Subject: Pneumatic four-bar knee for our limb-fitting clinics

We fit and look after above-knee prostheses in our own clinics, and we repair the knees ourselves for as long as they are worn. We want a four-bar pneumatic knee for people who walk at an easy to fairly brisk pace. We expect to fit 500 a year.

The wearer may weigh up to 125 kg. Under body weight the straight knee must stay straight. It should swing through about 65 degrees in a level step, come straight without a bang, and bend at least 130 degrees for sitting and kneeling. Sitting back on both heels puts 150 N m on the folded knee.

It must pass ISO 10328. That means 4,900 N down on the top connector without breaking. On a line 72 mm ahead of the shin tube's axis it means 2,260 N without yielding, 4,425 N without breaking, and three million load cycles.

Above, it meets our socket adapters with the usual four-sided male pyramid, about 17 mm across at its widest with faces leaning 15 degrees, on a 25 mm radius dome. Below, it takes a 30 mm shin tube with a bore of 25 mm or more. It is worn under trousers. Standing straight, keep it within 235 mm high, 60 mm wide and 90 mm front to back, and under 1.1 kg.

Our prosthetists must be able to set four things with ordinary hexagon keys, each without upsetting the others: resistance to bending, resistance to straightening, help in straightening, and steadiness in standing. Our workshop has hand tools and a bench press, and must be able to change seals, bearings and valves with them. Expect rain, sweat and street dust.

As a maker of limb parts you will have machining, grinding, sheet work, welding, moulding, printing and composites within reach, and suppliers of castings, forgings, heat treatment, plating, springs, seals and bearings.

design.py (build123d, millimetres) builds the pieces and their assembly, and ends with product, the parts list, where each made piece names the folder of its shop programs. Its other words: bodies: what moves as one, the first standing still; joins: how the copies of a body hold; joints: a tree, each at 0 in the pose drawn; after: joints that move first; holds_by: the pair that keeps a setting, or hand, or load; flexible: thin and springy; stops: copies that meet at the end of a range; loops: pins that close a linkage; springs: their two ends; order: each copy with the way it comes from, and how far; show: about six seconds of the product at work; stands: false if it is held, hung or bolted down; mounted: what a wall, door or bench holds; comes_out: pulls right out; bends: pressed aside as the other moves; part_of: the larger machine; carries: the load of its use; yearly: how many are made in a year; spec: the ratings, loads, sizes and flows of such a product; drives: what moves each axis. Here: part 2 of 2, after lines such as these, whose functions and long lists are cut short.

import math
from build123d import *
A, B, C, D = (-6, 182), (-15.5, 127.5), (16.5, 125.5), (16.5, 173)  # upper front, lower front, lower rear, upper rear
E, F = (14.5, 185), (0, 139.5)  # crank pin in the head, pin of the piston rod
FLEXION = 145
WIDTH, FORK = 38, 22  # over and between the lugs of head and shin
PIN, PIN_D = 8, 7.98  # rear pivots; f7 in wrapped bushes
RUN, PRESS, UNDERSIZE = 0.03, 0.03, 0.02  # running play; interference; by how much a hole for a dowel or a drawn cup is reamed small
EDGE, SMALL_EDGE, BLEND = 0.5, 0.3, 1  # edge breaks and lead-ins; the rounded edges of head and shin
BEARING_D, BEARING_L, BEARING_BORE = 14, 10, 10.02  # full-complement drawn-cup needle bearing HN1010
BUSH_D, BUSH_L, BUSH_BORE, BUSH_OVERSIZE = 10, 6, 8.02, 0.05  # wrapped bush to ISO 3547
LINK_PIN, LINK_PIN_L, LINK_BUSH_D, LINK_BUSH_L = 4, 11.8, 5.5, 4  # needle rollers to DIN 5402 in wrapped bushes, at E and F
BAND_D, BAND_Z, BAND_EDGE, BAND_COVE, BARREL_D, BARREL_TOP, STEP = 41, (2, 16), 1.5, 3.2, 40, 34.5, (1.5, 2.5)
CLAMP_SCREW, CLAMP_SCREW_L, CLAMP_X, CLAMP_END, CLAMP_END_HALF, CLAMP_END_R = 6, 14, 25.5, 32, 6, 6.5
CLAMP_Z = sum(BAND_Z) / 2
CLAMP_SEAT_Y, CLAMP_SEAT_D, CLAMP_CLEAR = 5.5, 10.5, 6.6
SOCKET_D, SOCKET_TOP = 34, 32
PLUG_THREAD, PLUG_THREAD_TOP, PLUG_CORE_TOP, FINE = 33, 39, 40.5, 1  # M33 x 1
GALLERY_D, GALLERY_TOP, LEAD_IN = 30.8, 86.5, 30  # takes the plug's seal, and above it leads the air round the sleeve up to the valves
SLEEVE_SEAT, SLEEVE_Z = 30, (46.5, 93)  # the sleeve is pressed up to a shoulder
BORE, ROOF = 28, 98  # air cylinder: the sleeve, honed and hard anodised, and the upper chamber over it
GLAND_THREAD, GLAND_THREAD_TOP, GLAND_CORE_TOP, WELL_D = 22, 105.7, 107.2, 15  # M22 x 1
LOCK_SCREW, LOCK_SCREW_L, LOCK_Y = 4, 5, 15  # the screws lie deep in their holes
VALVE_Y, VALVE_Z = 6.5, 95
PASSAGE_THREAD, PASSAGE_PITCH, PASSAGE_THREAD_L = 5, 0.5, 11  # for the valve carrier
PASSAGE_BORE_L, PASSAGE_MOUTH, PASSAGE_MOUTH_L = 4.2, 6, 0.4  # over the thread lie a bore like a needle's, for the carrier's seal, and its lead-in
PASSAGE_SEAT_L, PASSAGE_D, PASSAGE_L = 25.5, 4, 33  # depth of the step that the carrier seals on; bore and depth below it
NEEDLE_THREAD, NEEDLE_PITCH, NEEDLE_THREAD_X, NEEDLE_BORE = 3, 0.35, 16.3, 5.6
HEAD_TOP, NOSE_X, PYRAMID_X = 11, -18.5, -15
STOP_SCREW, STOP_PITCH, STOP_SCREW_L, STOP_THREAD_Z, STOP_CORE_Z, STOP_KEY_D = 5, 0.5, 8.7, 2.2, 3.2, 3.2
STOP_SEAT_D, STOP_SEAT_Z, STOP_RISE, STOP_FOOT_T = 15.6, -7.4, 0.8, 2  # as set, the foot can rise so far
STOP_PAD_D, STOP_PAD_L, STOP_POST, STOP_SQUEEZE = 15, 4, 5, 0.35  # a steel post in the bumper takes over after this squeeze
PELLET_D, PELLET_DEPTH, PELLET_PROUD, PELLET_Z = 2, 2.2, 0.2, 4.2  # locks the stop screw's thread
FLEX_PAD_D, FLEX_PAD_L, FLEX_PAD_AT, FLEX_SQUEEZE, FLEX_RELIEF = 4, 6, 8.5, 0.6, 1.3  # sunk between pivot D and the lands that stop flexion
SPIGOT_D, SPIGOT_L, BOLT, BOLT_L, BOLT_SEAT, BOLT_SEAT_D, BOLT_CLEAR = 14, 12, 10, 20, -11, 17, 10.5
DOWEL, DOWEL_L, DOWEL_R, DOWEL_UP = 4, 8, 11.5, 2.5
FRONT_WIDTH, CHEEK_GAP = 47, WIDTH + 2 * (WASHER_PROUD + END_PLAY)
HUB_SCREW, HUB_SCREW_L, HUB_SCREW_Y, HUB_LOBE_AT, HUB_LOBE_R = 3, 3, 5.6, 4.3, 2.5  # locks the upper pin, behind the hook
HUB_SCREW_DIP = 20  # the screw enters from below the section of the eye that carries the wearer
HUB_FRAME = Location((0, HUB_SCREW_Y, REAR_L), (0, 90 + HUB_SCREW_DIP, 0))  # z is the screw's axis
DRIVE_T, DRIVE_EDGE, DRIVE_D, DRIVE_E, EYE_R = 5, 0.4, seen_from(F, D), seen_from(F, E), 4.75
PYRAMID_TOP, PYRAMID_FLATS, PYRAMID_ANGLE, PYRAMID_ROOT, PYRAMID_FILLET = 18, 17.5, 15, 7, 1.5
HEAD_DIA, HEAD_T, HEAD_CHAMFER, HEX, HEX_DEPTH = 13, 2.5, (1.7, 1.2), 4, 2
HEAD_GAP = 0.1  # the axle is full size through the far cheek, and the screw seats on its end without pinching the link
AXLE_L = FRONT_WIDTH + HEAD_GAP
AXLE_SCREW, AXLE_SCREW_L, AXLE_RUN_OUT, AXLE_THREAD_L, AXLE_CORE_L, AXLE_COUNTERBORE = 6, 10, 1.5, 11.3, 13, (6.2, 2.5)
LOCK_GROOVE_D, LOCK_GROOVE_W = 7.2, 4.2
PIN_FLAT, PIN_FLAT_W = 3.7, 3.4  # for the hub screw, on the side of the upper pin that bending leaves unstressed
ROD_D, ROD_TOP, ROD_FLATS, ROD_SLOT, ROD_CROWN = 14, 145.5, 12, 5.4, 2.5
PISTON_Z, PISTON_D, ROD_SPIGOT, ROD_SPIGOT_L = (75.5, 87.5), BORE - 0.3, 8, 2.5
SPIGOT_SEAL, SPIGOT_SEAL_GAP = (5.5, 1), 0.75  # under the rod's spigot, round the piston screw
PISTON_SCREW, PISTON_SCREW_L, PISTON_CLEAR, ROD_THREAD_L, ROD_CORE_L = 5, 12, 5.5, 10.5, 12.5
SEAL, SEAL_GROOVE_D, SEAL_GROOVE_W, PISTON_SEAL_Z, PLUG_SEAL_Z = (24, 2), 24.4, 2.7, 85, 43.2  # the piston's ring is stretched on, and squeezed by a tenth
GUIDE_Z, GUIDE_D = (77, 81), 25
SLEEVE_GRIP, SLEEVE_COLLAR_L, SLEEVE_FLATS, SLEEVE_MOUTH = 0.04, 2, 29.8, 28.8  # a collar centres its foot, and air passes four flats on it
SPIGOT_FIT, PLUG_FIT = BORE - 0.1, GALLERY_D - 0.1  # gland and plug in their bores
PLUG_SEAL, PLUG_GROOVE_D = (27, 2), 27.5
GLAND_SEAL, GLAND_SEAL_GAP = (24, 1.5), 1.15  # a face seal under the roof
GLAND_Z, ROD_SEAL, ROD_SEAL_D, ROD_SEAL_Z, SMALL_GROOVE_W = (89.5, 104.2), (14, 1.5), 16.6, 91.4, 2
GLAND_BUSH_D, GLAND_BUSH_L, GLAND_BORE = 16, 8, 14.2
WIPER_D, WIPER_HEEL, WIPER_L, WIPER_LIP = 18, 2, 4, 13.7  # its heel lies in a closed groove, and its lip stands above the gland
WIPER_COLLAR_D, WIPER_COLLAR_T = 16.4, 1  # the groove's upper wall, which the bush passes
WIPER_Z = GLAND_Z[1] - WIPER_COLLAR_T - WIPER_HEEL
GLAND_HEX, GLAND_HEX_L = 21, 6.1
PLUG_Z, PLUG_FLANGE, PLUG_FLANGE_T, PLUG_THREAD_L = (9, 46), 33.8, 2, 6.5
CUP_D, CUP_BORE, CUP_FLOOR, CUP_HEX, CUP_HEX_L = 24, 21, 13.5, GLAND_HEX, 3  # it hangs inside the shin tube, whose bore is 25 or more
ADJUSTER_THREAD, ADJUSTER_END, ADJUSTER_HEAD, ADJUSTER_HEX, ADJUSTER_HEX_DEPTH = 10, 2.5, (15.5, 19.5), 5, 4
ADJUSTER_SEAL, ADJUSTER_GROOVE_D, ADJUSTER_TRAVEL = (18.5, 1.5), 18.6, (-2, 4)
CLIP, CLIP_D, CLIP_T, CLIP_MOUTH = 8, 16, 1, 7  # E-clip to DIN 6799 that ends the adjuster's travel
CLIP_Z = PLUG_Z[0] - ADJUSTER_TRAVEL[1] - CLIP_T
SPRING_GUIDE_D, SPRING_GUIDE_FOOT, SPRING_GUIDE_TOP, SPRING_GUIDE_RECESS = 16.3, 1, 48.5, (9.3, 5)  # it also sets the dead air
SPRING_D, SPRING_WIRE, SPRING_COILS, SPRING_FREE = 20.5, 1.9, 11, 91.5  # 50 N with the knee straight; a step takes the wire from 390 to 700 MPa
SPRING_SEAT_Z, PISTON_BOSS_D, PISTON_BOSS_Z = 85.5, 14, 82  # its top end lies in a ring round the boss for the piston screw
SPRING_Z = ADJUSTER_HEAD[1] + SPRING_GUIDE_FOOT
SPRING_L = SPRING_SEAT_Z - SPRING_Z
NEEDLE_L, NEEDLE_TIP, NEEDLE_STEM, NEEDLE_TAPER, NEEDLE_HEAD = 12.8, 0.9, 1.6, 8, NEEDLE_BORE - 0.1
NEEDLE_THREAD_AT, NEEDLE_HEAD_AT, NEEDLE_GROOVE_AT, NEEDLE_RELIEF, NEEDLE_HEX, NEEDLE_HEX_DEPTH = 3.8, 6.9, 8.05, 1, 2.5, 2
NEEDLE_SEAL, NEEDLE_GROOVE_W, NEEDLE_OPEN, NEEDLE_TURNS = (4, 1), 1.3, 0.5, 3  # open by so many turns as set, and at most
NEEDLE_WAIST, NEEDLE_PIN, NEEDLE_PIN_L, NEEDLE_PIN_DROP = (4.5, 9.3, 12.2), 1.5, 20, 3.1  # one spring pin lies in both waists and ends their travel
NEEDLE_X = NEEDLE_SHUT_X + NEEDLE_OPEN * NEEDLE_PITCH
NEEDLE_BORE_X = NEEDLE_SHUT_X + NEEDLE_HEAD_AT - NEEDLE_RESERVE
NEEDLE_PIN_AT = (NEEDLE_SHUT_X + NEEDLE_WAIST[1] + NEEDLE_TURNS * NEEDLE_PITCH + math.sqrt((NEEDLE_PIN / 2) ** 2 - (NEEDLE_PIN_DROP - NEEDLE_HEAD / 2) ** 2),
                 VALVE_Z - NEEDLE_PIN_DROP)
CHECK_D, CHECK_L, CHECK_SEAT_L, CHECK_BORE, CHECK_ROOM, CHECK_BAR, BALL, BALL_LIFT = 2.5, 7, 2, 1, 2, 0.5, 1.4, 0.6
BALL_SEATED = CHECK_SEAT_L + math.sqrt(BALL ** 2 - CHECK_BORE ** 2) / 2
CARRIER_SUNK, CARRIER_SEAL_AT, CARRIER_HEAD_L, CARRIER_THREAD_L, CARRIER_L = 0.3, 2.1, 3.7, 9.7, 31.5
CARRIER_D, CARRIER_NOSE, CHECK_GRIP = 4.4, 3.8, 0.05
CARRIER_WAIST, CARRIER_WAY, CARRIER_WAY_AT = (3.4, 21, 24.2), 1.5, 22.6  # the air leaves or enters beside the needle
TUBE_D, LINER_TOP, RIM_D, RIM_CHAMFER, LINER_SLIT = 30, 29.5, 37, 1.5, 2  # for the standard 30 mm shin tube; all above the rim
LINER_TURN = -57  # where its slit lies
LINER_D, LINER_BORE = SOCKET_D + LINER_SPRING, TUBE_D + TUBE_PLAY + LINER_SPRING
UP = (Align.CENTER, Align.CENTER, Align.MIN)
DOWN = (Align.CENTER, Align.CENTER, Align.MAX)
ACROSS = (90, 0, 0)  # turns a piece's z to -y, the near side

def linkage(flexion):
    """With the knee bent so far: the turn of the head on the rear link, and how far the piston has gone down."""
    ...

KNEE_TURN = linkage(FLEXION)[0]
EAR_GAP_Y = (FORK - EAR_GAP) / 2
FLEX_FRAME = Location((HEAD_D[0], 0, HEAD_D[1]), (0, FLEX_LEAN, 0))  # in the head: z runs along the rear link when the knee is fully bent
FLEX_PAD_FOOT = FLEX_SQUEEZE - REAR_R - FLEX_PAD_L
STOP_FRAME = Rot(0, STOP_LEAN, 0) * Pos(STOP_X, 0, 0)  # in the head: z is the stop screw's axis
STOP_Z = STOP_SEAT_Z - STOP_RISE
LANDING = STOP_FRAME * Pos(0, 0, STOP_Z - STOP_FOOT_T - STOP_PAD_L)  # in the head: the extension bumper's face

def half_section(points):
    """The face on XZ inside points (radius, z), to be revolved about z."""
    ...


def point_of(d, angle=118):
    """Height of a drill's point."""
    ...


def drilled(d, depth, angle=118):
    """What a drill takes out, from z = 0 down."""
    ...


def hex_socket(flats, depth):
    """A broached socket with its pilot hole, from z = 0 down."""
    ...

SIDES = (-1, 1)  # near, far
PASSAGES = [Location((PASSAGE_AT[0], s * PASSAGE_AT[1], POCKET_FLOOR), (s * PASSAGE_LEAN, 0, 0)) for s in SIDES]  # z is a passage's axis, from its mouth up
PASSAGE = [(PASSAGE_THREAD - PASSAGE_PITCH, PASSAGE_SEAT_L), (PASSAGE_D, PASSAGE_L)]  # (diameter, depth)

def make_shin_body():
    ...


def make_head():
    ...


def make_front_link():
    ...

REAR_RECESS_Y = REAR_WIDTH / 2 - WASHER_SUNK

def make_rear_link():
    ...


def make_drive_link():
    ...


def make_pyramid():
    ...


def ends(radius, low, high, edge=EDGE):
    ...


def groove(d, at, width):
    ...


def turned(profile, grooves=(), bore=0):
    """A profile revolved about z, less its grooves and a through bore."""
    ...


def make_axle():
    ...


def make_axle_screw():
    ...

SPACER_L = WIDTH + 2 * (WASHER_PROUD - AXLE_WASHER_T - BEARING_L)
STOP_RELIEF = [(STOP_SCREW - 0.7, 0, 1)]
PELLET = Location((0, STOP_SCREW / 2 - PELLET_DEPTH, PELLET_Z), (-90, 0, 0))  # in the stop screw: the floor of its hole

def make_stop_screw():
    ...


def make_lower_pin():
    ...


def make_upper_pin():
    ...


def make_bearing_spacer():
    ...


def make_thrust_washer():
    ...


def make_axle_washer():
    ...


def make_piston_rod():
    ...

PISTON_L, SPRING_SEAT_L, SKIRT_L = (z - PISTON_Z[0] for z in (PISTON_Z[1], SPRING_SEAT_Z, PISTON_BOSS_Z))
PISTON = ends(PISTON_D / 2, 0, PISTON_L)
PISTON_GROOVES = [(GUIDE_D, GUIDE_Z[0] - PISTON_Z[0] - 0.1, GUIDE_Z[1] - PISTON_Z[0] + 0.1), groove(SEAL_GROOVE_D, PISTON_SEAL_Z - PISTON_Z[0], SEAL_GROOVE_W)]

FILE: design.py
def make_piston():
    with BuildPart() as piston:
        add(turned(PISTON, PISTON_GROOVES, PISTON_CLEAR))
        Cylinder(CUP_BORE / 2, SKIRT_L, align=UP, mode=Mode.SUBTRACT)
        with BuildSketch():
            Circle(CUP_BORE / 2)
            Circle(PISTON_BOSS_D / 2, mode=Mode.SUBTRACT)
        extrude(amount=SPRING_SEAT_L, mode=Mode.SUBTRACT)
        with Locations((0, 0, PISTON_L)):
            Cylinder(ROD_SPIGOT / 2, ROD_SPIGOT_L + SPIGOT_SEAL_GAP, align=DOWN, mode=Mode.SUBTRACT)
    return piston.part


SLEEVE_L, SLEEVE_R, SLEEVE_COLLAR_R = SLEEVE_Z[1] - SLEEVE_Z[0], (SLEEVE_SEAT + SLEEVE_GRIP) / 2, GALLERY_D / 2 - RUN
SLEEVE = [*ends(SLEEVE_COLLAR_R, 0, 0, SMALL_EDGE)[:2], (SLEEVE_COLLAR_R, SLEEVE_COLLAR_L), (SLEEVE_R, SLEEVE_COLLAR_L + EDGE), *ends(SLEEVE_R, 0, SLEEVE_L, SMALL_EDGE)[2:]]
SLEEVE_MOUTH_L, SLEEVE_FLATS_L = (SLEEVE_MOUTH - BORE) / 2 / math.tan(math.radians(LEAD_IN)), SLEEVE_COLLAR_L + 1


def make_cylinder_sleeve():
    with BuildPart() as sleeve:
        add(turned(SLEEVE, bore=BORE))
        Cone(SLEEVE_MOUTH / 2, BORE / 2, SLEEVE_MOUTH_L, align=UP, mode=Mode.SUBTRACT)
        with BuildSketch():
            Circle(GALLERY_D)
            Rectangle(SLEEVE_FLATS, SLEEVE_FLATS, mode=Mode.SUBTRACT)
        extrude(amount=SLEEVE_FLATS_L, mode=Mode.SUBTRACT)
    return sleeve.part


GLAND_LOW, GLAND_HIGH, RELIEF_W, RELIEF = GLAND_Z[0] - ROOF, GLAND_Z[1] - ROOF, 1.5, 1.4
GLAND_FLANGE, GLAND_BOSS = GLAND_LOW + GLAND_HEX_L, GLAND_HEX / 2 / math.cos(math.radians(30)) + SMALL_EDGE
GLAND = [(GLAND_BOSS, GLAND_LOW), (GLAND_BOSS, GLAND_FLANGE), *ends(SPIGOT_FIT / 2, GLAND_FLANGE, 0, SMALL_EDGE)[:2], (SPIGOT_FIT / 2, -GLAND_SEAL_GAP),
         (GLAND_SEAL[0] / 2, -GLAND_SEAL_GAP), (GLAND_SEAL[0] / 2, 0), (GLAND_THREAD / 2, 0), *ends(GLAND_THREAD / 2, 0, GLAND_HIGH, 0.7)[2:]]
GLAND_GROOVES = [(GLAND_THREAD - RELIEF, 0, RELIEF_W)]
GLAND_INNER_GROOVES = [(WIPER_D, WIPER_Z - ROOF, WIPER_Z + WIPER_HEEL - ROOF), groove(ROD_SEAL_D, ROD_SEAL_Z - ROOF, SMALL_GROOVE_W)]
GLAND_SEATS = [(WIPER_COLLAR_D / 2 + SMALL_EDGE, GLAND_HIGH), (WIPER_COLLAR_D / 2, GLAND_HIGH - SMALL_EDGE), (WIPER_COLLAR_D / 2, WIPER_Z - ROOF),
               (GLAND_BUSH_D / 2, WIPER_Z - ROOF - EDGE), (GLAND_BUSH_D / 2, WIPER_Z - ROOF - GLAND_BUSH_L)]  # down through the collar to the bush's shoulder


def make_gland():
    with BuildPart() as gland:
        add(turned(GLAND, GLAND_GROOVES, GLAND_BORE))
        add(turned(GLAND_SEATS[::-1]), mode=Mode.SUBTRACT)
        for d, low, high in GLAND_INNER_GROOVES:
            with Locations((0, 0, low)):
                Cylinder(d / 2, high - low, align=UP, mode=Mode.SUBTRACT)
        with BuildSketch(Plane.XY.offset(GLAND_LOW)):
            Circle(BORE)
            RegularPolygon(GLAND_HEX / 2, 6, major_radius=False, mode=Mode.SUBTRACT)
        extrude(amount=GLAND_HEX_L, mode=Mode.SUBTRACT)
    return gland.part


PLUG_LOW, PLUG_HIGH = PLUG_Z[0] - SOCKET_TOP, PLUG_Z[1] - SOCKET_TOP
PLUG = [(CUP_D / 2 - 1, PLUG_LOW), (CUP_D / 2, PLUG_LOW + 1), (CUP_D / 2, -PLUG_FLANGE_T), (PLUG_FLANGE / 2, -PLUG_FLANGE_T), (PLUG_FLANGE / 2, 0),
        (PLUG_THREAD / 2, 0), (PLUG_THREAD / 2, PLUG_THREAD_L - 1), (PLUG_FIT / 2, PLUG_THREAD_L), (PLUG_FIT / 2, PLUG_HIGH - EDGE), (PLUG_FIT / 2 - EDGE, PLUG_HIGH)]
PLUG_GROOVES = [(PLUG_THREAD - RELIEF, 0, RELIEF_W), groove(PLUG_GROOVE_D, PLUG_SEAL_Z - SOCKET_TOP, SEAL_GROOVE_W)]


def make_bottom_plug():
    with BuildPart() as plug:
        add(turned(PLUG, PLUG_GROOVES, ADJUSTER_THREAD))
        with Locations((0, 0, PLUG_HIGH)):
            Cylinder(CUP_BORE / 2, PLUG_Z[1] - CUP_FLOOR, align=DOWN, mode=Mode.SUBTRACT)
            Cone(CUP_BORE / 2, CUP_BORE / 2 + EDGE, 2 * EDGE, align=DOWN, mode=Mode.SUBTRACT)
        with BuildSketch(Plane.XY.offset(PLUG_LOW)):
            Circle(CUP_D)
            RegularPolygon(CUP_HEX / 2, 6, major_radius=False, mode=Mode.SUBTRACT)
        extrude(amount=CUP_HEX_L, mode=Mode.SUBTRACT)
    return plug.part


ADJUSTER_LOW, ADJUSTER_HIGH, ADJUSTER_CLIP = (z - ADJUSTER_HEAD[0] for z in (ADJUSTER_END, ADJUSTER_HEAD[1], CLIP_Z))
ADJUSTER = [(ADJUSTER_THREAD / 2 - 0.7, ADJUSTER_LOW), (ADJUSTER_THREAD / 2, ADJUSTER_LOW + 0.7), (ADJUSTER_THREAD / 2, 0), *ends(CUP_BORE / 2 - 0.05, 0, ADJUSTER_HIGH, 0.3)]
ADJUSTER_GROOVES = [(CLIP, ADJUSTER_CLIP, ADJUSTER_CLIP + CLIP_T + 0.05), (ADJUSTER_THREAD - RELIEF, -RELIEF_W, 0), groove(ADJUSTER_GROOVE_D, ADJUSTER_HIGH / 2, SMALL_GROOVE_W)]
SPRING_GUIDE_L = SPRING_GUIDE_TOP - ADJUSTER_HEAD[1]
SPRING_GUIDE = [(CUP_BORE / 2 - 0.15, 0), (CUP_BORE / 2 - 0.15, SPRING_GUIDE_FOOT), (SPRING_GUIDE_D / 2, SPRING_GUIDE_FOOT),
                (SPRING_GUIDE_D / 2, SPRING_GUIDE_L - 3), (SPRING_GUIDE_D / 2 - 0.8, SPRING_GUIDE_L)]


def make_spring_adjuster():
    with BuildPart() as adjuster:
        add(turned(ADJUSTER, ADJUSTER_GROOVES))
        with Locations(Location((0, 0, ADJUSTER_LOW), (180, 0, 0))):
            add(hex_socket(ADJUSTER_HEX, ADJUSTER_HEX_DEPTH), mode=Mode.SUBTRACT)
    return adjuster.part


def make_spring_guide():
    with BuildPart() as guide:
        add(turned(SPRING_GUIDE))
        with Locations((0, 0, SPRING_GUIDE_L)):
            Cylinder(SPRING_GUIDE_RECESS[0] / 2, SPRING_GUIDE_RECESS[1], align=DOWN, mode=Mode.SUBTRACT)  # room for the piston screw's head
    return guide.part


NEEDLE = [(NEEDLE_TIP / 2, 0), (NEEDLE_STEM / 2, (NEEDLE_STEM - NEEDLE_TIP) / 2 / math.tan(math.radians(NEEDLE_TAPER))), (NEEDLE_STEM / 2, NEEDLE_THREAD_AT - 0.7),
          (NEEDLE_THREAD / 2, NEEDLE_THREAD_AT), (NEEDLE_THREAD / 2, NEEDLE_HEAD_AT), (NEEDLE_HEAD / 2, NEEDLE_HEAD_AT),
          *ends(NEEDLE_HEAD / 2, 0, NEEDLE_L, SMALL_EDGE)[2:]]
NEEDLE_GROOVES = [(NEEDLE_THREAD - 0.5, NEEDLE_HEAD_AT - NEEDLE_RELIEF, NEEDLE_HEAD_AT), groove(NEEDLE_SEAL[0], NEEDLE_GROOVE_AT, NEEDLE_GROOVE_W), NEEDLE_WAIST]


def make_needle():
    with BuildPart() as needle:
        add(turned(NEEDLE, NEEDLE_GROOVES))
        with Locations((0, 0, NEEDLE_L)):
            add(hex_socket(NEEDLE_HEX, NEEDLE_HEX_DEPTH), mode=Mode.SUBTRACT)
    return needle.part


CARRIER_SEAT = (PASSAGE_D / 2, -PASSAGE_SEAT_L - point_of(PASSAGE[0][0] - PASSAGE_D))  # the edge in the passage that its cone is screwed down on
CARRIER = [*ends(CARRIER_NOSE / 2, -CARRIER_L, 0, 0.2)[:2], *[(d / 2, CARRIER_SEAT[1] + d / 2 - CARRIER_SEAT[0]) for d in (CARRIER_NOSE, CARRIER_D)],
           (CARRIER_D / 2, -CARRIER_THREAD_L - SMALL_EDGE), (PASSAGE_THREAD / 2, -CARRIER_THREAD_L), (PASSAGE_THREAD / 2, -CARRIER_HEAD_L),
           (NEEDLE_HEAD / 2, -CARRIER_HEAD_L), *ends(NEEDLE_HEAD / 2, 0, -CARRIER_SUNK, SMALL_EDGE)[2:]]
CARRIER_RELIEF = (PASSAGE_THREAD - 0.7, -CARRIER_HEAD_L - NEEDLE_RELIEF, -CARRIER_HEAD_L)
CARRIER_GROOVES = [(CARRIER_WAIST[0], -CARRIER_WAIST[2], -CARRIER_WAIST[1]), CARRIER_RELIEF, groove(NEEDLE_SEAL[0], -CARRIER_SEAL_AT, NEEDLE_GROOVE_W)]
CARRIER_BORES = [(CHECK_D - CHECK_GRIP, CHECK_L + 0.1), (CARRIER_WAY, CARRIER_L - CARRIER_WAY_AT + EDGE)]  # (diameter, depth) from the nose


def make_valve_carrier():
    with BuildPart() as carrier:
        add(turned(CARRIER, CARRIER_GROOVES))
        with Locations((0, 0, -CARRIER_SUNK)):
            add(hex_socket(NEEDLE_HEX, NEEDLE_HEX_DEPTH), mode=Mode.SUBTRACT)
        with Locations(Location((0, 0, -CARRIER_L), (180, 0, 0))):
            for d, depth in CARRIER_BORES:
                add(drilled(d, depth), mode=Mode.SUBTRACT)
        with Locations(Location((0, 0, -CARRIER_WAY_AT), ACROSS)):
            Cylinder(CARRIER_WAY / 2, CARRIER_D, mode=Mode.SUBTRACT)
    return carrier.part


def tube(outer, inner, length):
    return turned([(outer / 2, 0), (outer / 2, length)], bore=inner)


def make_assist_spring():
    return tube(SPRING_D, SPRING_D - 2 * SPRING_WIRE, SPRING_L)


def make_extension_bumper():
    return tube(STOP_PAD_D, STOP_POST, STOP_PAD_L)


def make_flexion_bumper():
    return tube(FLEX_PAD_D, 0, FLEX_PAD_L)


def make_stop_pellet():
    return tube(PELLET_D, 0, PELLET_DEPTH + PELLET_PROUD)


LINER = [(RIM_D / 2 - RIM_CHAMFER, 0), (RIM_D / 2, RIM_CHAMFER), (RIM_D / 2, BAND_Z[0]), (LINER_D / 2, BAND_Z[0]), *ends(LINER_D / 2, 0, LINER_TOP)[2:]]


def make_tube_liner():
    with BuildPart() as liner:
        add(turned(LINER, bore=LINER_BORE))
        Cone(LINER_BORE / 2 + EDGE, LINER_BORE / 2, EDGE, align=UP, mode=Mode.SUBTRACT)
        Box(RIM_D, LINER_SLIT, LINER_TOP, align=(Align.MIN, Align.CENTER, Align.MIN), mode=Mode.SUBTRACT)
    return liner.part


# Standard parts
def make_cap_screw(d, length, head, flats):
    """ISO 4762."""
    with BuildPart() as screw:
        add(turned([(d / 2 - 0.6, -length), (d / 2, 0.6 - length), (d / 2, 0), (head / 2, 0), (head / 2, 0.9 * d), (head / 2 - 0.09 * d, d)]))
        with BuildSketch(Plane.XY.offset(d)):
            RegularPolygon(flats / 2, 6, major_radius=False)
        extrude(amount=-0.55 * d, mode=Mode.SUBTRACT)
    return screw.part


def make_set_screw(d, length):
    """ISO 4026."""
    with BuildPart() as screw:
        add(turned([(0.38 * d, -length), (d / 2, 0.12 * d - length), (d / 2, 0)]))
        with BuildSketch():
            RegularPolygon(d / 4, 6, major_radius=False)
        extrude(amount=-0.39 * d, mode=Mode.SUBTRACT)
    return screw.part


def make_dowel(d, length):
    """ISO 2338, or a needle roller to DIN 5402."""
    return turned(ends(d / 2, 0, length, d / 10))


def make_o_ring(bore, cord):
    with BuildPart() as ring:
        Torus((bore + cord) / 2, cord / 2)
    return ring.part


def make_check_valve():
    """Air enters at z = 0, and lifts the ball as far as a bar across the outlet."""
    with BuildPart() as valve:
        add(turned(ends(CHECK_D / 2, 0, CHECK_L, 0.15), bore=CHECK_BORE))
        with Locations((0, 0, CHECK_SEAT_L)):
            Cylinder(CHECK_ROOM / 2, CHECK_L, align=UP, mode=Mode.SUBTRACT)
        with Locations((0, 0, BALL_SEATED + BALL / 2 + BALL_LIFT)):
            Box(CHECK_BAR, (CHECK_D + CHECK_ROOM) / 2, CHECK_BAR, align=UP)
    return valve.part


def make_wiper():
    """A heel that snaps into the gland's groove, and a lip that leans up and in."""
    heel, neck, inside = (WIPER_D + BUSH_OVERSIZE) / 2, WIPER_COLLAR_D / 2 - 0.1, ROD_D / 2 + SMALL_EDGE
    with BuildPart() as wiper:
        revolve(half_section([(inside, 0), (heel, 0), (heel, WIPER_HEEL), (neck, WIPER_HEEL), (neck, WIPER_HEEL + WIPER_COLLAR_T), (inside, WIPER_L),
                              (WIPER_LIP / 2, WIPER_L), (WIPER_LIP / 2, WIPER_L - EDGE), (inside, WIPER_HEEL)]))
    return wiper.part


def make_ball():
    with BuildPart() as ball:
        Sphere(BALL / 2)
    return ball.part


def make_guide_ring():
    with BuildPart() as ring:
        add(tube(BORE - 2 * RUN, GUIDE_D, GUIDE_Z[1] - GUIDE_Z[0]))
        Box(BORE, 1, BORE, align=(Align.MAX, Align.CENTER, Align.CENTER), mode=Mode.SUBTRACT)
    return ring.part


def make_e_clip():
    """DIN 6799."""
    with BuildPart() as clip:
        add(tube(CLIP_D, CLIP, CLIP_T))
        Box(CLIP_D, CLIP_MOUTH, CLIP_T, align=(Align.MIN, Align.CENTER, Align.MIN), mode=Mode.SUBTRACT)
    return clip.part


def on(pivot, y=0, outward=-1):
    """A place on a pivot's axis at y, with the piece's z toward the near (-1) or the far (1) side."""
    return Location((pivot[0], y, pivot[1]), (-90 * outward, 0, 0))


def at(x=0, y=0, z=0, over=False):
    return Location((x, y, z), (180 * over, 0, 0))


CHECK_LOW = CARRIER_BORES[0][1] + 0.1 - CHECK_L - CARRIER_L  # a cartridge's chamfer lies on the cone that ends its seat
CHECKS = [PASSAGES[0] * at(z=CHECK_LOW), PASSAGES[1] * at(z=CHECK_LOW + CHECK_L, over=True)]  # flexion, extension; the air flows along z
BALLS = [place * at(z=BALL_SEATED) for place in CHECKS]
IN_HEAD = at(A[0], 0, A[1])
STOP_PLACE = IN_HEAD * STOP_FRAME * at(z=STOP_Z)

if __name__ == "__main__":
    axle, axle_screw, spacer, axle_washer, washer = make_axle(), make_axle_screw(), make_bearing_spacer(), make_axle_washer(), make_thrust_washer()
    bearing, bush = tube(BEARING_D, BEARING_BORE, BEARING_L), tube(BUSH_D + BUSH_OVERSIZE, BUSH_BORE, BUSH_L)
    link_pin, link_bush = make_dowel(LINK_PIN, LINK_PIN_L), tube(LINK_BUSH_D + PRESS, LINK_PIN + RUN, LINK_BUSH_L)
    needle, needle_seal, check_valve, ball = make_needle(), make_o_ring(*NEEDLE_SEAL), make_check_valve(), make_ball()
    lock_screw, carrier, flexion_bumper = make_set_screw(LOCK_SCREW, LOCK_SCREW_L), make_valve_carrier(), make_flexion_bumper()
    assembly = Compound(children=[
        at() * make_shin_body(),  # Shin body-1
        IN_HEAD * make_head(),  # Head-1
        at(B[0], 0, B[1]) * make_front_link(),  # Front link-1
        at(C[0], 0, C[1]) * make_rear_link(),  # Rear link-1
        on(F, DRIVE_T / 2) * make_drive_link(),  # Drive link-1
        at(A[0] + PYRAMID_X, 0, A[1] + HEAD_TOP) * make_pyramid(),  # Pyramid-1
        at(A[0] + PYRAMID_X, 0, A[1] + BOLT_SEAT, over=True) * make_cap_screw(BOLT, BOLT_L, 16, 8),  # Pyramid bolt-1
        at(A[0] + PYRAMID_X - DOWEL_R, 0, A[1] + HEAD_TOP + DOWEL_UP - DOWEL_L) * make_dowel(DOWEL, DOWEL_L),  # Pyramid dowel-1
        *[on(p, -FRONT_WIDTH / 2) * Rot(0, 0, turn) * axle for p, turn in ((A, 30), (B, 0))],  # Axle
        *[on(p, FRONT_WIDTH / 2 + HEAD_GAP, 1) * axle_screw for p in (A, B)],  # Axle screw
        *[on(p, s * SPACER_L / 2, s) * bearing for p in (A, B) for s in SIDES],  # Needle bearing
        *[on(p) * spacer for p in (A, B)],  # Bearing spacer
        *[on(p, s * (SPACER_L / 2 + BEARING_L), s) * axle_washer for p in (A, B) for s in SIDES],  # Axle washer
        *[on(p, s * REAR_RECESS_Y, s) * washer for p in (C, D) for s in SIDES],  # Thrust washer
        on(C) * make_lower_pin(),  # Lower pin-1
        on(D) * Rot(0, 0, -HUB_SCREW_DIP) * make_upper_pin(),  # Upper pin-1
        *[on(C, s * (REAR_RECESS_Y - SMALL_EDGE), -s) * bush for s in SIDES],  # Pivot bush
        *[on(D, s * WIDTH / 2, -s) * bush for s in SIDES],  # Pivot bush
        *[at(C[0], s * LOCK_Y, C[1] + LOCK_GROOVE_D / 2 + LOCK_SCREW_L) * lock_screw for s in SIDES],  # Lock screw
        at(C[0], 0, C[1]) * HUB_FRAME * at(z=PIN_FLAT + HUB_SCREW_L) * make_set_screw(HUB_SCREW, HUB_SCREW_L),  # Hub screw-1
        on(E, LINK_PIN_L / 2) * link_pin,  # Crank pin-1
        on(E, LINK_BUSH_L / 2) * link_bush,  # Crank bush-1
        on(F, LINK_PIN_L / 2) * link_pin,  # Rod pin-1
        on(F, LINK_BUSH_L / 2) * link_bush,  # Rod bush-1
        IN_HEAD * LANDING * make_extension_bumper(),  # Extension bumper-1
        STOP_PLACE * make_stop_screw(),  # Stop screw-1
        STOP_PLACE * PELLET * make_stop_pellet(),  # Stop pellet-1
        *[IN_HEAD * FLEX_FRAME * Location((FLEX_PAD_FOOT, s * EAR_GAP_Y, FLEX_PAD_AT), (0, 90, 0)) * flexion_bumper for s in SIDES],  # Flexion bumper
        at(z=SLEEVE_Z[0]) * make_cylinder_sleeve(),  # Cylinder sleeve-1
        at(z=PISTON_Z[1]) * make_piston_rod(),  # Piston rod-1
        at(z=PISTON_Z[0]) * make_piston(),  # Piston-1
        at(z=PISTON_BOSS_Z, over=True) * make_cap_screw(PISTON_SCREW, PISTON_SCREW_L, 8.5, 4),  # Piston screw-1
        at(z=GUIDE_Z[0]) * make_guide_ring(),  # Guide ring-1
        at(z=PISTON_SEAL_Z) * make_o_ring(SEAL_GROOVE_D, SEAL[1]),  # Piston seal-1
        at(z=PISTON_Z[1] - ROD_SPIGOT_L - SPIGOT_SEAL_GAP / 2) * make_o_ring(*SPIGOT_SEAL),  # Spigot seal-1
        at(z=ROOF - GLAND_SEAL_GAP / 2) * make_o_ring(*GLAND_SEAL),  # Gland seal-1
        at(z=PLUG_SEAL_Z) * make_o_ring(*PLUG_SEAL),  # Plug seal-1
        at(z=ROOF) * make_gland(),  # Gland-1
        at(z=WIPER_Z - GLAND_BUSH_L) * tube(GLAND_BUSH_D + BUSH_OVERSIZE, ROD_D, GLAND_BUSH_L),  # Gland bush-1
        at(z=WIPER_Z) * make_wiper(),  # Rod wiper-1
        at(z=ROD_SEAL_Z) * make_o_ring(*ROD_SEAL),  # Rod seal-1
        at(z=SOCKET_TOP) * make_bottom_plug(),  # Bottom plug-1
        at(z=ADJUSTER_HEAD[0]) * make_spring_adjuster(),  # Spring adjuster-1
        at(z=sum(ADJUSTER_HEAD) / 2) * make_o_ring(*ADJUSTER_SEAL),  # Adjuster seal-1
        at(z=CLIP_Z) * make_e_clip(),  # Adjuster clip-1
        at(z=ADJUSTER_HEAD[1]) * make_spring_guide(),  # Spring guide-1
        at(z=SPRING_Z) * make_assist_spring(),  # Assist spring-1
        *[Location((NEEDLE_X, s * VALVE_Y, VALVE_Z), (0, 90, 0)) * needle for s in SIDES],  # Needle
        *[Location((NEEDLE_X + NEEDLE_GROOVE_AT, s * VALVE_Y, VALVE_Z), (0, 90, 0)) * needle_seal for s in SIDES],  # Needle seal
        on(NEEDLE_PIN_AT, NEEDLE_PIN_L / 2) * tube(NEEDLE_PIN + PRESS, 0.6 * NEEDLE_PIN, NEEDLE_PIN_L),  # Needle pin-1
        *[place * carrier for place in PASSAGES],  # Valve carrier
        *[place * at(z=-CARRIER_SEAL_AT) * make_o_ring(*NEEDLE_SEAL) for place in PASSAGES],  # Carrier seal
        *[place * check_valve for place in CHECKS],  # Check valve
        *[place * ball for place in BALLS],  # Check ball
        Rot(0, 0, LINER_TURN) * make_tube_liner(),  # Tube liner-1

        on((CLAMP_X, CLAMP_Z), CLAMP_SEAT_Y, 1) * make_cap_screw(CLAMP_SCREW, CLAMP_SCREW_L, 10, 5),  # Clamp screw-1
    ])

GREY, BLUE, BRIGHT = "#6c7479 anodised aluminium", "#0b5cb5 anodised aluminium", "stainless steel"


def made(name, material, finish, **more):
    return {name: {"folder": name.lower().replace(" ", "_"), "material": material, "finish": finish, **more}}


def thread(male, d, pitch, start, end):
    return {"male": male, "d": d, "pitch": pitch, "from": list(start), "to": list(end)}


def axial(male, d, pitch, start, end):
    return thread(male, d, pitch, (0, 0, start), (0, 0, end))


def copies(name, *numbers):
    return [f"{name}-{n}" for n in numbers]


def pivot(p):
    return [p[0], 0, p[1]]


def put(names, way=None, travel=30):
    return {"put": [names] if isinstance(names, str) else names, **({"from": list(way), "travel": travel} if way else {})}


Y, NEAR, FAR, ABOVE, BELOW, BEHIND, AHEAD = [0, 1, 0], (0, -1, 0), (0, 1, 0), (0, 0, 1), (0, 0, -1), (1, 0, 0), (-1, 0, 0)
NEEDLE_SHUT, NEEDLE_WIDE = -360 * NEEDLE_OPEN, 360 * (NEEDLE_TURNS - NEEDLE_OPEN)
STOP_UP, STOP_DOWN = (tuple(s * Plane(STOP_FRAME).z_dir) for s in (1, -1))
STOP_HOME, STOP_OUT = 360 * STOP_RISE / STOP_PITCH, -360 * math.ceil((STOP_SCREW_L - STOP_RISE) / STOP_PITCH)
FLEX_WAY, HUB_WAY = tuple(Plane(FLEX_FRAME).x_dir), tuple(Plane(HUB_FRAME).z_dir)
PASSAGE_WAYS = [Plane(place).z_dir for place in PASSAGES]
FOREFOOT, KNEELING = [-72, 0, A[1] + HEAD_TOP + PYRAMID_ROOT], 150  # the load line at toe-off; N m on the folded knee when the wearer sits on both heels
CARTRIDGE = "press-in ball check valve cartridge 2.5 x 7, sprung, opens at 0.07 bar"
UNDER_PISTON, OVER_PISTON = ([-(BORE + SPRING_D) / 4, 0, z] for z in (SLEEVE_Z[0] + 2, (PISTON_Z[1] + GLAND_Z[0]) / 2))

product = {
    "name": "Four-bar pneumatic prosthetic knee",
    "yearly": 500,
    "pieces": {
        **made("Shin body", "aluminium 7075-T6", GREY, threads=[
            axial(False, PLUG_THREAD, FINE, SOCKET_TOP, PLUG_THREAD_TOP), axial(False, GLAND_THREAD, FINE, ROOF, GLAND_THREAD_TOP),
            *[thread(False, NEEDLE_THREAD, NEEDLE_PITCH, (NEEDLE_BORE_X, s * VALVE_Y, VALVE_Z), (NEEDLE_THREAD_X, s * VALVE_Y, VALVE_Z)) for s in SIDES],
            *[thread(False, PASSAGE_THREAD, PASSAGE_PITCH, *((place * at(z=-z)).position for z in (PASSAGE_BORE_L, PASSAGE_THREAD_L))) for place in PASSAGES]]),
        **made("Head", "aluminium 7075-T6", GREY, threads=[
            thread(False, STOP_SCREW, STOP_PITCH, *((STOP_FRAME * at(z=z)).position for z in (STOP_SEAT_Z, STOP_THREAD_Z)))]),
        **made("Front link", "aluminium 7075-T6", BLUE),
        **made("Rear link", "stainless steel 420", BRIGHT),
        **made("Drive link", "stainless steel 420", BRIGHT),
        **made("Pyramid", "stainless steel 420", BRIGHT),
        **made("Axle", "case-hardening steel 16MnCr5", "nickel", threads=[axial(False, AXLE_SCREW, 1, AXLE_COUNTERBORE[1] - AXLE_L, AXLE_THREAD_L - AXLE_L)]),
        **made("Axle screw", "stainless steel 420", BRIGHT, threads=[axial(True, AXLE_SCREW, 1, -AXLE_RUN_OUT, -AXLE_SCREW_L)]),
        **made("Lower pin", "stainless steel 420", BRIGHT),
        **made("Upper pin", "stainless steel 420", BRIGHT),
        **made("Bearing spacer", "aluminium 6061-T6", "aluminium"),
        **made("Thrust washer", "acetal (POM)", "black plastic"),
        **made("Axle washer", "acetal (POM)", "black plastic"),
        **made("Cylinder sleeve", "aluminium 6061-T6", GREY),
        **made("Piston rod", "stainless steel 420", BRIGHT),
        **made("Piston", "aluminium 6061-T6", "aluminium"),
        **made("Gland", "aluminium 6061-T6", "aluminium", threads=[axial(True, GLAND_THREAD, FINE, RELIEF_W, GLAND_HIGH)]),
        **made("Bottom plug", "aluminium 6061-T6", "aluminium", threads=[
            axial(True, PLUG_THREAD, FINE, RELIEF_W, PLUG_THREAD_L - 1), axial(False, ADJUSTER_THREAD, FINE, PLUG_LOW, CUP_FLOOR - SOCKET_TOP)]),
        **made("Spring adjuster", "brass C360", "brass", threads=[axial(True, ADJUSTER_THREAD, FINE, -RELIEF_W, ADJUSTER_LOW)]),
        **made("Spring guide", "acetal (POM)", "black plastic"),
        **made("Assist spring", "spring steel", "steel"),
        **made("Needle", "stainless steel 303", BRIGHT, threads=[axial(True, NEEDLE_THREAD, NEEDLE_PITCH, NEEDLE_HEAD_AT - NEEDLE_RELIEF, NEEDLE_THREAD_AT)]),
        **made("Valve carrier", "stainless steel 303", BRIGHT, threads=[axial(True, PASSAGE_THREAD, PASSAGE_PITCH, CARRIER_RELIEF[1], -CARRIER_THREAD_L)]),
        **made("Stop screw", "stainless steel 420", BRIGHT, threads=[axial(True, STOP_SCREW, STOP_PITCH, STOP_RELIEF[0][2], STOP_SCREW_L)]),
        **made("Stop pellet", "TPU", "black rubber"),
        **made("Extension bumper", "TPU", "black rubber"),
        **made("Flexion bumper", "TPU", "black rubber"),
        **made("Tube liner", "aluminium 6061-T6", "#141414 anodised aluminium"),
        "Needle bearing": {"bought": "full-complement drawn-cup needle bearing HN1010, 10 x 14 x 10, C0 11 kN", "material": "bearing steel 100Cr6", "finish": "steel", "grams": 4.6},
        **{name: {"bought": f"wrapped steel-backed PTFE bush {bore} x {d} x {length}", "material": "mild steel S235", "finish": "zinc steel", "grams": grams}
           for name, bore, d, length, grams in (("Pivot bush", PIN, BUSH_D, BUSH_L, 1.2), ("Crank bush", LINK_PIN, LINK_BUSH_D, LINK_BUSH_L, 0.3),
                                                ("Rod bush", LINK_PIN, LINK_BUSH_D, LINK_BUSH_L, 0.3))},
        **{name: {"bought": f"needle roller DIN 5402 {LINK_PIN} x {LINK_PIN_L}, hardened and ground", "material": "bearing steel 100Cr6", "finish": "steel", "grams": 1.2}
           for name in ("Crank pin", "Rod pin")},
        "Gland bush": {"bought": "polymer plain bush 14 x 16 x 8", "material": "acetal (POM)", "finish": "black plastic", "grams": 0.5},
        "Rod wiper": {"bought": "NBR snap-in rod wiper 14 x 18 x 2 / 4", "material": "rubber NBR", "finish": "black rubber", "grams": 0.3},
        "Guide ring": {"bought": "split PTFE piston guide ring 28 x 25 x 4", "material": "PTFE", "finish": "white plastic", "grams": 1.1, "flexible": True},
        "Check valve": {"bought": CARTRIDGE, "material": "stainless steel 303", "finish": BRIGHT, "grams": 0.13},
        "Check ball": {"bought": CARTRIDGE, "material": "stainless steel 420", "finish": BRIGHT, "grams": 0.01},
        "Needle pin": {"bought": f"slotted spring pin ISO 8752 {NEEDLE_PIN} x {NEEDLE_PIN_L}", "material": "stainless spring steel 301", "finish": BRIGHT, "grams": 0.2},
        "Pyramid bolt": {"bought": f"ISO4762 M{BOLT}x{BOLT_L}"},
        "Piston screw": {"bought": f"ISO4762 M{PISTON_SCREW}x{PISTON_SCREW_L}"},
        "Clamp screw": {"bought": f"ISO4762 M{CLAMP_SCREW}x{CLAMP_SCREW_L}"},
        "Lock screw": {"bought": f"ISO4026 M{LOCK_SCREW}x{LOCK_SCREW_L}"},
        "Adjuster clip": {"bought": f"DIN6799 {CLIP}"},
        "Pyramid dowel": {"bought": f"ISO2338 {DOWEL}x{DOWEL_L}"},
        "Hub screw": {"bought": f"ISO4026 M{HUB_SCREW}x{HUB_SCREW_L}"},
        **{name: {"bought": f"ORING {bore}x{cord}"} for name, (bore, cord) in
           (("Piston seal", SEAL), ("Spigot seal", SPIGOT_SEAL), ("Gland seal", GLAND_SEAL), ("Plug seal", PLUG_SEAL), ("Rod seal", ROD_SEAL),
            ("Adjuster seal", ADJUSTER_SEAL), ("Needle seal", NEEDLE_SEAL), ("Carrier seal", NEEDLE_SEAL))},
    },
    "bodies": {
        "shin": ["Shin body-1"],
        "rear link": ["Rear link-1", "Upper pin-1", "Hub screw-1", *copies("Pivot bush", 1, 2), *copies("Thrust washer", 1, 2, 3, 4)],
        "head": ["Head-1", "Pyramid-1", "Pyramid bolt-1", "Pyramid dowel-1", "Crank pin-1", "Bearing spacer-1",
                 *copies("Flexion bumper", 1, 2), *copies("Needle bearing", 1, 2), *copies("Axle washer", 1, 2), *copies("Pivot bush", 3, 4)],
        "stop screw": ["Stop screw-1", "Extension bumper-1", "Stop pellet-1"],
        "front link": ["Front link-1", *copies("Axle", 1, 2), *copies("Axle screw", 1, 2)],
        "drive link": ["Drive link-1", "Crank bush-1", "Rod bush-1"],
        "piston": ["Piston rod-1", "Piston-1", "Piston screw-1", "Rod pin-1", "Guide ring-1", "Piston seal-1", "Spigot seal-1"],
        "spring adjuster": ["Spring adjuster-1", "Adjuster seal-1", "Adjuster clip-1", "Spring guide-1"],  # the guide rises with it but need not turn
        "flexion needle": ["Needle-1", "Needle seal-1"],
        "extension needle": ["Needle-2", "Needle seal-2"],
        "flexion ball": ["Check ball-1"],
        "extension ball": ["Check ball-2"],
    },
    "joins": [
        *[[name, holder, "press"] for holder, names in (
            ("Shin body-1", [*copies("Needle bearing", 3, 4), *copies("Axle washer", 3, 4), "Cylinder sleeve-1", "Needle pin-1", "Tube liner-1"]),
            ("Valve carrier-1", ["Check valve-1"]), ("Valve carrier-2", ["Check valve-2"]),
            ("Front link-1", copies("Axle", 1, 2)),
            ("Head-1", [*copies("Needle bearing", 1, 2), *copies("Axle washer", 1, 2), *copies("Pivot bush", 3, 4), "Crank pin-1", "Pyramid dowel-1"]),
            ("Rear link-1", [*copies("Pivot bush", 1, 2), *copies("Thrust washer", 1, 2, 3, 4)]),
            ("Drive link-1", ["Crank bush-1", "Rod bush-1"]),
            ("Gland-1", ["Gland bush-1"]),
            ("Piston rod-1", ["Rod pin-1"])) for name in names],
        ["Rod wiper-1", "Gland-1", "snap"],
        *[[name, "Head-1", "glue"] for name in copies("Flexion bumper", 1, 2)],
        ["Extension bumper-1", "Stop screw-1", "glue"],
        # medium threadlocker, which a key undoes
        *[[screw, holder, "glue"] for screw, holder in (
            ("Axle screw-1", "Axle-1"), ("Axle screw-2", "Axle-2"), ("Lock screw-1", "Shin body-1"), ("Lock screw-2", "Shin body-1"), ("Hub screw-1", "Rear link-1"),
            ("Pyramid bolt-1", "Pyramid-1"), ("Piston screw-1", "Piston rod-1"), ("Gland-1", "Shin body-1"), ("Bottom plug-1", "Shin body-1"),
            ("Valve carrier-1", "Shin body-1"), ("Valve carrier-2", "Shin body-1"))],
        ["Tube liner-1", "Shin body-1", "clamp"],  # the band squeezes it on to the wearer's shin tube, which is not drawn
    ],
    "joints": [
        {"name": "rear link", "type": "hinge", "on": "shin", "moves": "rear link", "at": pivot(C), "axis": Y},
        {"name": "knee", "type": "hinge", "on": "rear link", "moves": "head", "at": pivot(D), "axis": Y, "range": [0, KNEE_TURN], "holds_by": "load"},
        {"name": "front link", "type": "hinge", "on": "shin", "moves": "front link", "at": pivot(B), "axis": Y},
        {"name": "drive link", "type": "hinge", "on": "head", "moves": "drive link", "at": pivot(E), "axis": Y},
        {"name": "piston", "type": "slide", "on": "shin", "moves": "piston", "at": pivot(F), "axis": list(BELOW)},
        {"name": "assist", "type": "screw", "on": "shin", "moves": "spring adjuster", "at": [0, 0, CUP_FLOOR], "axis": list(ABOVE), "pitch": FINE,
         "range": [360 * t / FINE for t in ADJUSTER_TRAVEL], "holds_by": ["Adjuster seal-1", "Bottom plug-1"]},
        # the stop screw sets how far the knee straightens, about half a degree a turn; it comes out only with the knee bent
        {"name": "stop screw", "type": "screw", "on": "head", "moves": "stop screw", "at": list(STOP_PLACE.position), "axis": list(STOP_UP), "pitch": STOP_PITCH,
         "range": [STOP_OUT, STOP_HOME], "comes_out": True, "after": {"knee": linkage(90)[0]}, "holds_by": ["Stop pellet-1", "Head-1"]},
        *[{"name": name, "type": "screw", "on": "shin", "moves": name, "at": [NEEDLE_THREAD_X, s * VALVE_Y, VALVE_Z], "axis": list(BEHIND), "pitch": NEEDLE_PITCH,
           "range": [NEEDLE_SHUT, NEEDLE_WIDE], "holds_by": [f"Needle seal-{n}", "Shin body-1"]}
          for n, s, name in ((1, -1, "flexion needle"), (2, 1, "extension needle"))],
        *[{"name": name, "type": "slide", "on": "shin", "moves": name, "at": list(place.position), "axis": list(Plane(place).z_dir), "range": [0, BALL_LIFT], "holds_by": "load"}
          for name, place in zip(("flexion ball", "extension ball"), BALLS)],
    ],
    "drives": [],  # passive: the wearer's thigh moves it
    "loops": [{"between": ["front link", "head"], "at": pivot(A), "axis": Y}, {"between": ["drive link", "piston"], "at": pivot(F), "axis": Y}],
    "stops": [
        {"joint": "knee", "at": 0, "between": ["Extension bumper-1", "Rear link-1"]},
        {"joint": "knee", "at": KNEE_TURN, "between": ["Head-1", "Rear link-1"]},
        {"joint": "stop screw", "at": STOP_HOME, "between": ["Stop screw-1", "Head-1"]},
        {"joint": "assist", "at": 360 * ADJUSTER_TRAVEL[0] / FINE, "between": ["Spring adjuster-1", "Bottom plug-1"]},
        {"joint": "assist", "at": 360 * ADJUSTER_TRAVEL[1] / FINE, "between": ["Adjuster clip-1", "Bottom plug-1"]},
        *[{"joint": name, "at": turn, "between": [f"Needle-{n}", other]}
          for n, name in ((1, "flexion needle"), (2, "extension needle")) for turn, other in ((NEEDLE_SHUT, "Shin body-1"), (NEEDLE_WIDE, "Needle pin-1"))],
        *[{"joint": name, "at": lift, "between": [f"Check ball-{n}", f"Check valve-{n}"]} for n, name in ((1, "flexion ball"), (2, "extension ball")) for lift in (0, BALL_LIFT)],
    ],
    "bends": [[name, "Rear link-1"] for name in copies("Flexion bumper", 1, 2)],
    "springs": [{"copy": "Assist spring-1", "from": ["spring adjuster", [0, 0, SPRING_Z]], "to": ["piston", [0, 0, SPRING_SEAT_Z]]}],
    "order": [
        put("Shin body-1"),
        *[step for n, way in enumerate(PASSAGE_WAYS, 1) for step in (
            {"group": f"valve {n}", "steps": [put(f"Valve carrier-{n}"), put([f"Check valve-{n}", f"Check ball-{n}"], -way, 10), put(f"Carrier seal-{n}", way, 10)]},
            put(f"@valve {n}", way, 55))],
        put("Needle bearing-3", NEAR), put("Bearing spacer-2", FAR, 40), put("Needle bearing-4", FAR), put("Axle washer-3", NEAR), put("Axle washer-4", FAR),
        {"group": "gland", "steps": [put("Gland-1"), put("Gland bush-1", ABOVE, 15), put("Rod wiper-1", ABOVE, 10), put("Rod seal-1", BELOW, 10), put("Gland seal-1", ABOVE, 12)]},
        put("@gland", BELOW, 115), put("Cylinder sleeve-1", BELOW, 95),
        *[step for n in (1, 2) for step in ({"group": f"needle {n}", "steps": [put(f"Needle-{n}"), put(f"Needle seal-{n}", AHEAD, 12)]}, put(f"@needle {n}", BEHIND, 20))],
        put("Needle pin-1", FAR),
        put("Piston rod-1", ABOVE, 60),
        {"group": "piston", "steps": [put("Piston-1"), put("Guide ring-1", BELOW, 12), put("Piston seal-1", ABOVE, 12), put("Spigot seal-1", ABOVE, 12)]},
        put("@piston", BELOW, 95), put("Piston screw-1", BELOW, 100), put("Assist spring-1", BELOW, 90),
        {"group": "adjuster", "steps": [put("Spring adjuster-1"), put("Adjuster seal-1", ABOVE, 20)]},
        {"group": "plug", "steps": [put("Bottom plug-1"), put("Plug seal-1", ABOVE, 10), put("@adjuster", ABOVE, 50), put("Adjuster clip-1", AHEAD, 20),
                                    put("Spring guide-1", ABOVE)]},
        put("@plug", BELOW, 50),
        {"group": "rear link", "steps": [put("Rear link-1"), put("Pivot bush-1", NEAR), put("Pivot bush-2", FAR),
                                         put(copies("Thrust washer", 1, 3), NEAR), put(copies("Thrust washer", 2, 4), FAR)]},
        put("@rear link", BEHIND, 60),
        put("Lower pin-1", NEAR, 45), put(copies("Lock screw", 1, 2), ABOVE, 15),
        {"group": "drive link", "steps": [put("Drive link-1"), put(["Crank bush-1", "Rod bush-1"], NEAR, 10)]}, put("@drive link", BEHIND, 45), put("Rod pin-1", NEAR),
        {"group": "stop", "steps": [put("Stop screw-1"), put("Stop pellet-1", FAR, 10), put("Extension bumper-1", STOP_DOWN, 10)]},
        {"group": "head", "steps": [
            put("Head-1"), put("Needle bearing-1", NEAR), put("Bearing spacer-1", FAR, 40), put("Needle bearing-2", FAR), put("Axle washer-1", NEAR), put("Axle washer-2", FAR),
            put("Pivot bush-3", NEAR), put("Pivot bush-4", FAR),
            put("Pyramid dowel-1", ABOVE), put("Pyramid-1", ABOVE), put("Pyramid bolt-1", BELOW, 45),
            put("@stop", STOP_DOWN), put(copies("Flexion bumper", 1, 2), FLEX_WAY)]},
        {"put": ["@head"], "path": [[0, 0, 6], [-45, 0, 0]]}, put("Upper pin-1", NEAR, 45), put("Hub screw-1", HUB_WAY, 15), put("Crank pin-1", NEAR),
        put("Front link-1", AHEAD, 65), put(copies("Axle", 1, 2), NEAR, 55), put(copies("Axle screw", 1, 2), FAR),
        put("Tube liner-1", BELOW, 35), put("Clamp screw-1", FAR),
    ],
    "show": [{"move": {"knee": linkage(65)[0]}, "seconds": 0.8}, {"move": {"knee": 0}, "seconds": 0.8},
             {"move": {"knee": KNEE_TURN}, "seconds": 2.2}, {"move": {"knee": 0}, "seconds": 2.2}],
    "stands": False, "mounted": ["Shin body-1"], "part_of": "above-knee prosthesis",  # the shin tube holds it through the liner, the thigh socket by the pyramid
    "carries": [{"on": ["Pyramid-1"], "newtons": 1250}],  # a wearer of 125 kg
    "spec": {
        "grams": 875,
        "size": [None, FRONT_WIDTH + 2 * HEAD_T, A[1] + HEAD_TOP + PYRAMID_TOP],
        "loads": [{"on": "Pyramid-1", "newtons": 4900, "way": list(BELOW)},  # the load that must not break it
                  {"on": "Pyramid-1", "newtons": 2260, "way": list(BELOW), "at": FOREFOOT},  # proof load on the forefoot, ISO 10328
                  {"on": "Pyramid-1", "newtons": 4425, "way": list(BELOW), "at": FOREFOOT},  # ultimate load on the same line
                  {"joint": "knee", "newton_metres": round(KNEELING / (KNEE_TURN - linkage(FLEXION - 1)[0]))},  # on the flexion stop, as pivot D feels it
                  *[{"in": name, "bar": 15} for name in ("Shin body-1", "Cylinder sleeve-1")]],  # a jerk through the whole range with a needle shut: 8 bar under the piston, 14 over it
        "flows": [{"of": "air", "bar": 3, "in": start, "out": end, "open": {f"{way} ball": BALL_LIFT, f"{way} needle": NEEDLE_WIDE},
                   "shut": {f"{way} ball": BALL_LIFT, f"{way} needle": NEEDLE_SHUT}}
                  for way, start, end in (("flexion", UNDER_PISTON, OVER_PISTON), ("extension", OVER_PISTON, UNDER_PISTON))],
    },
}
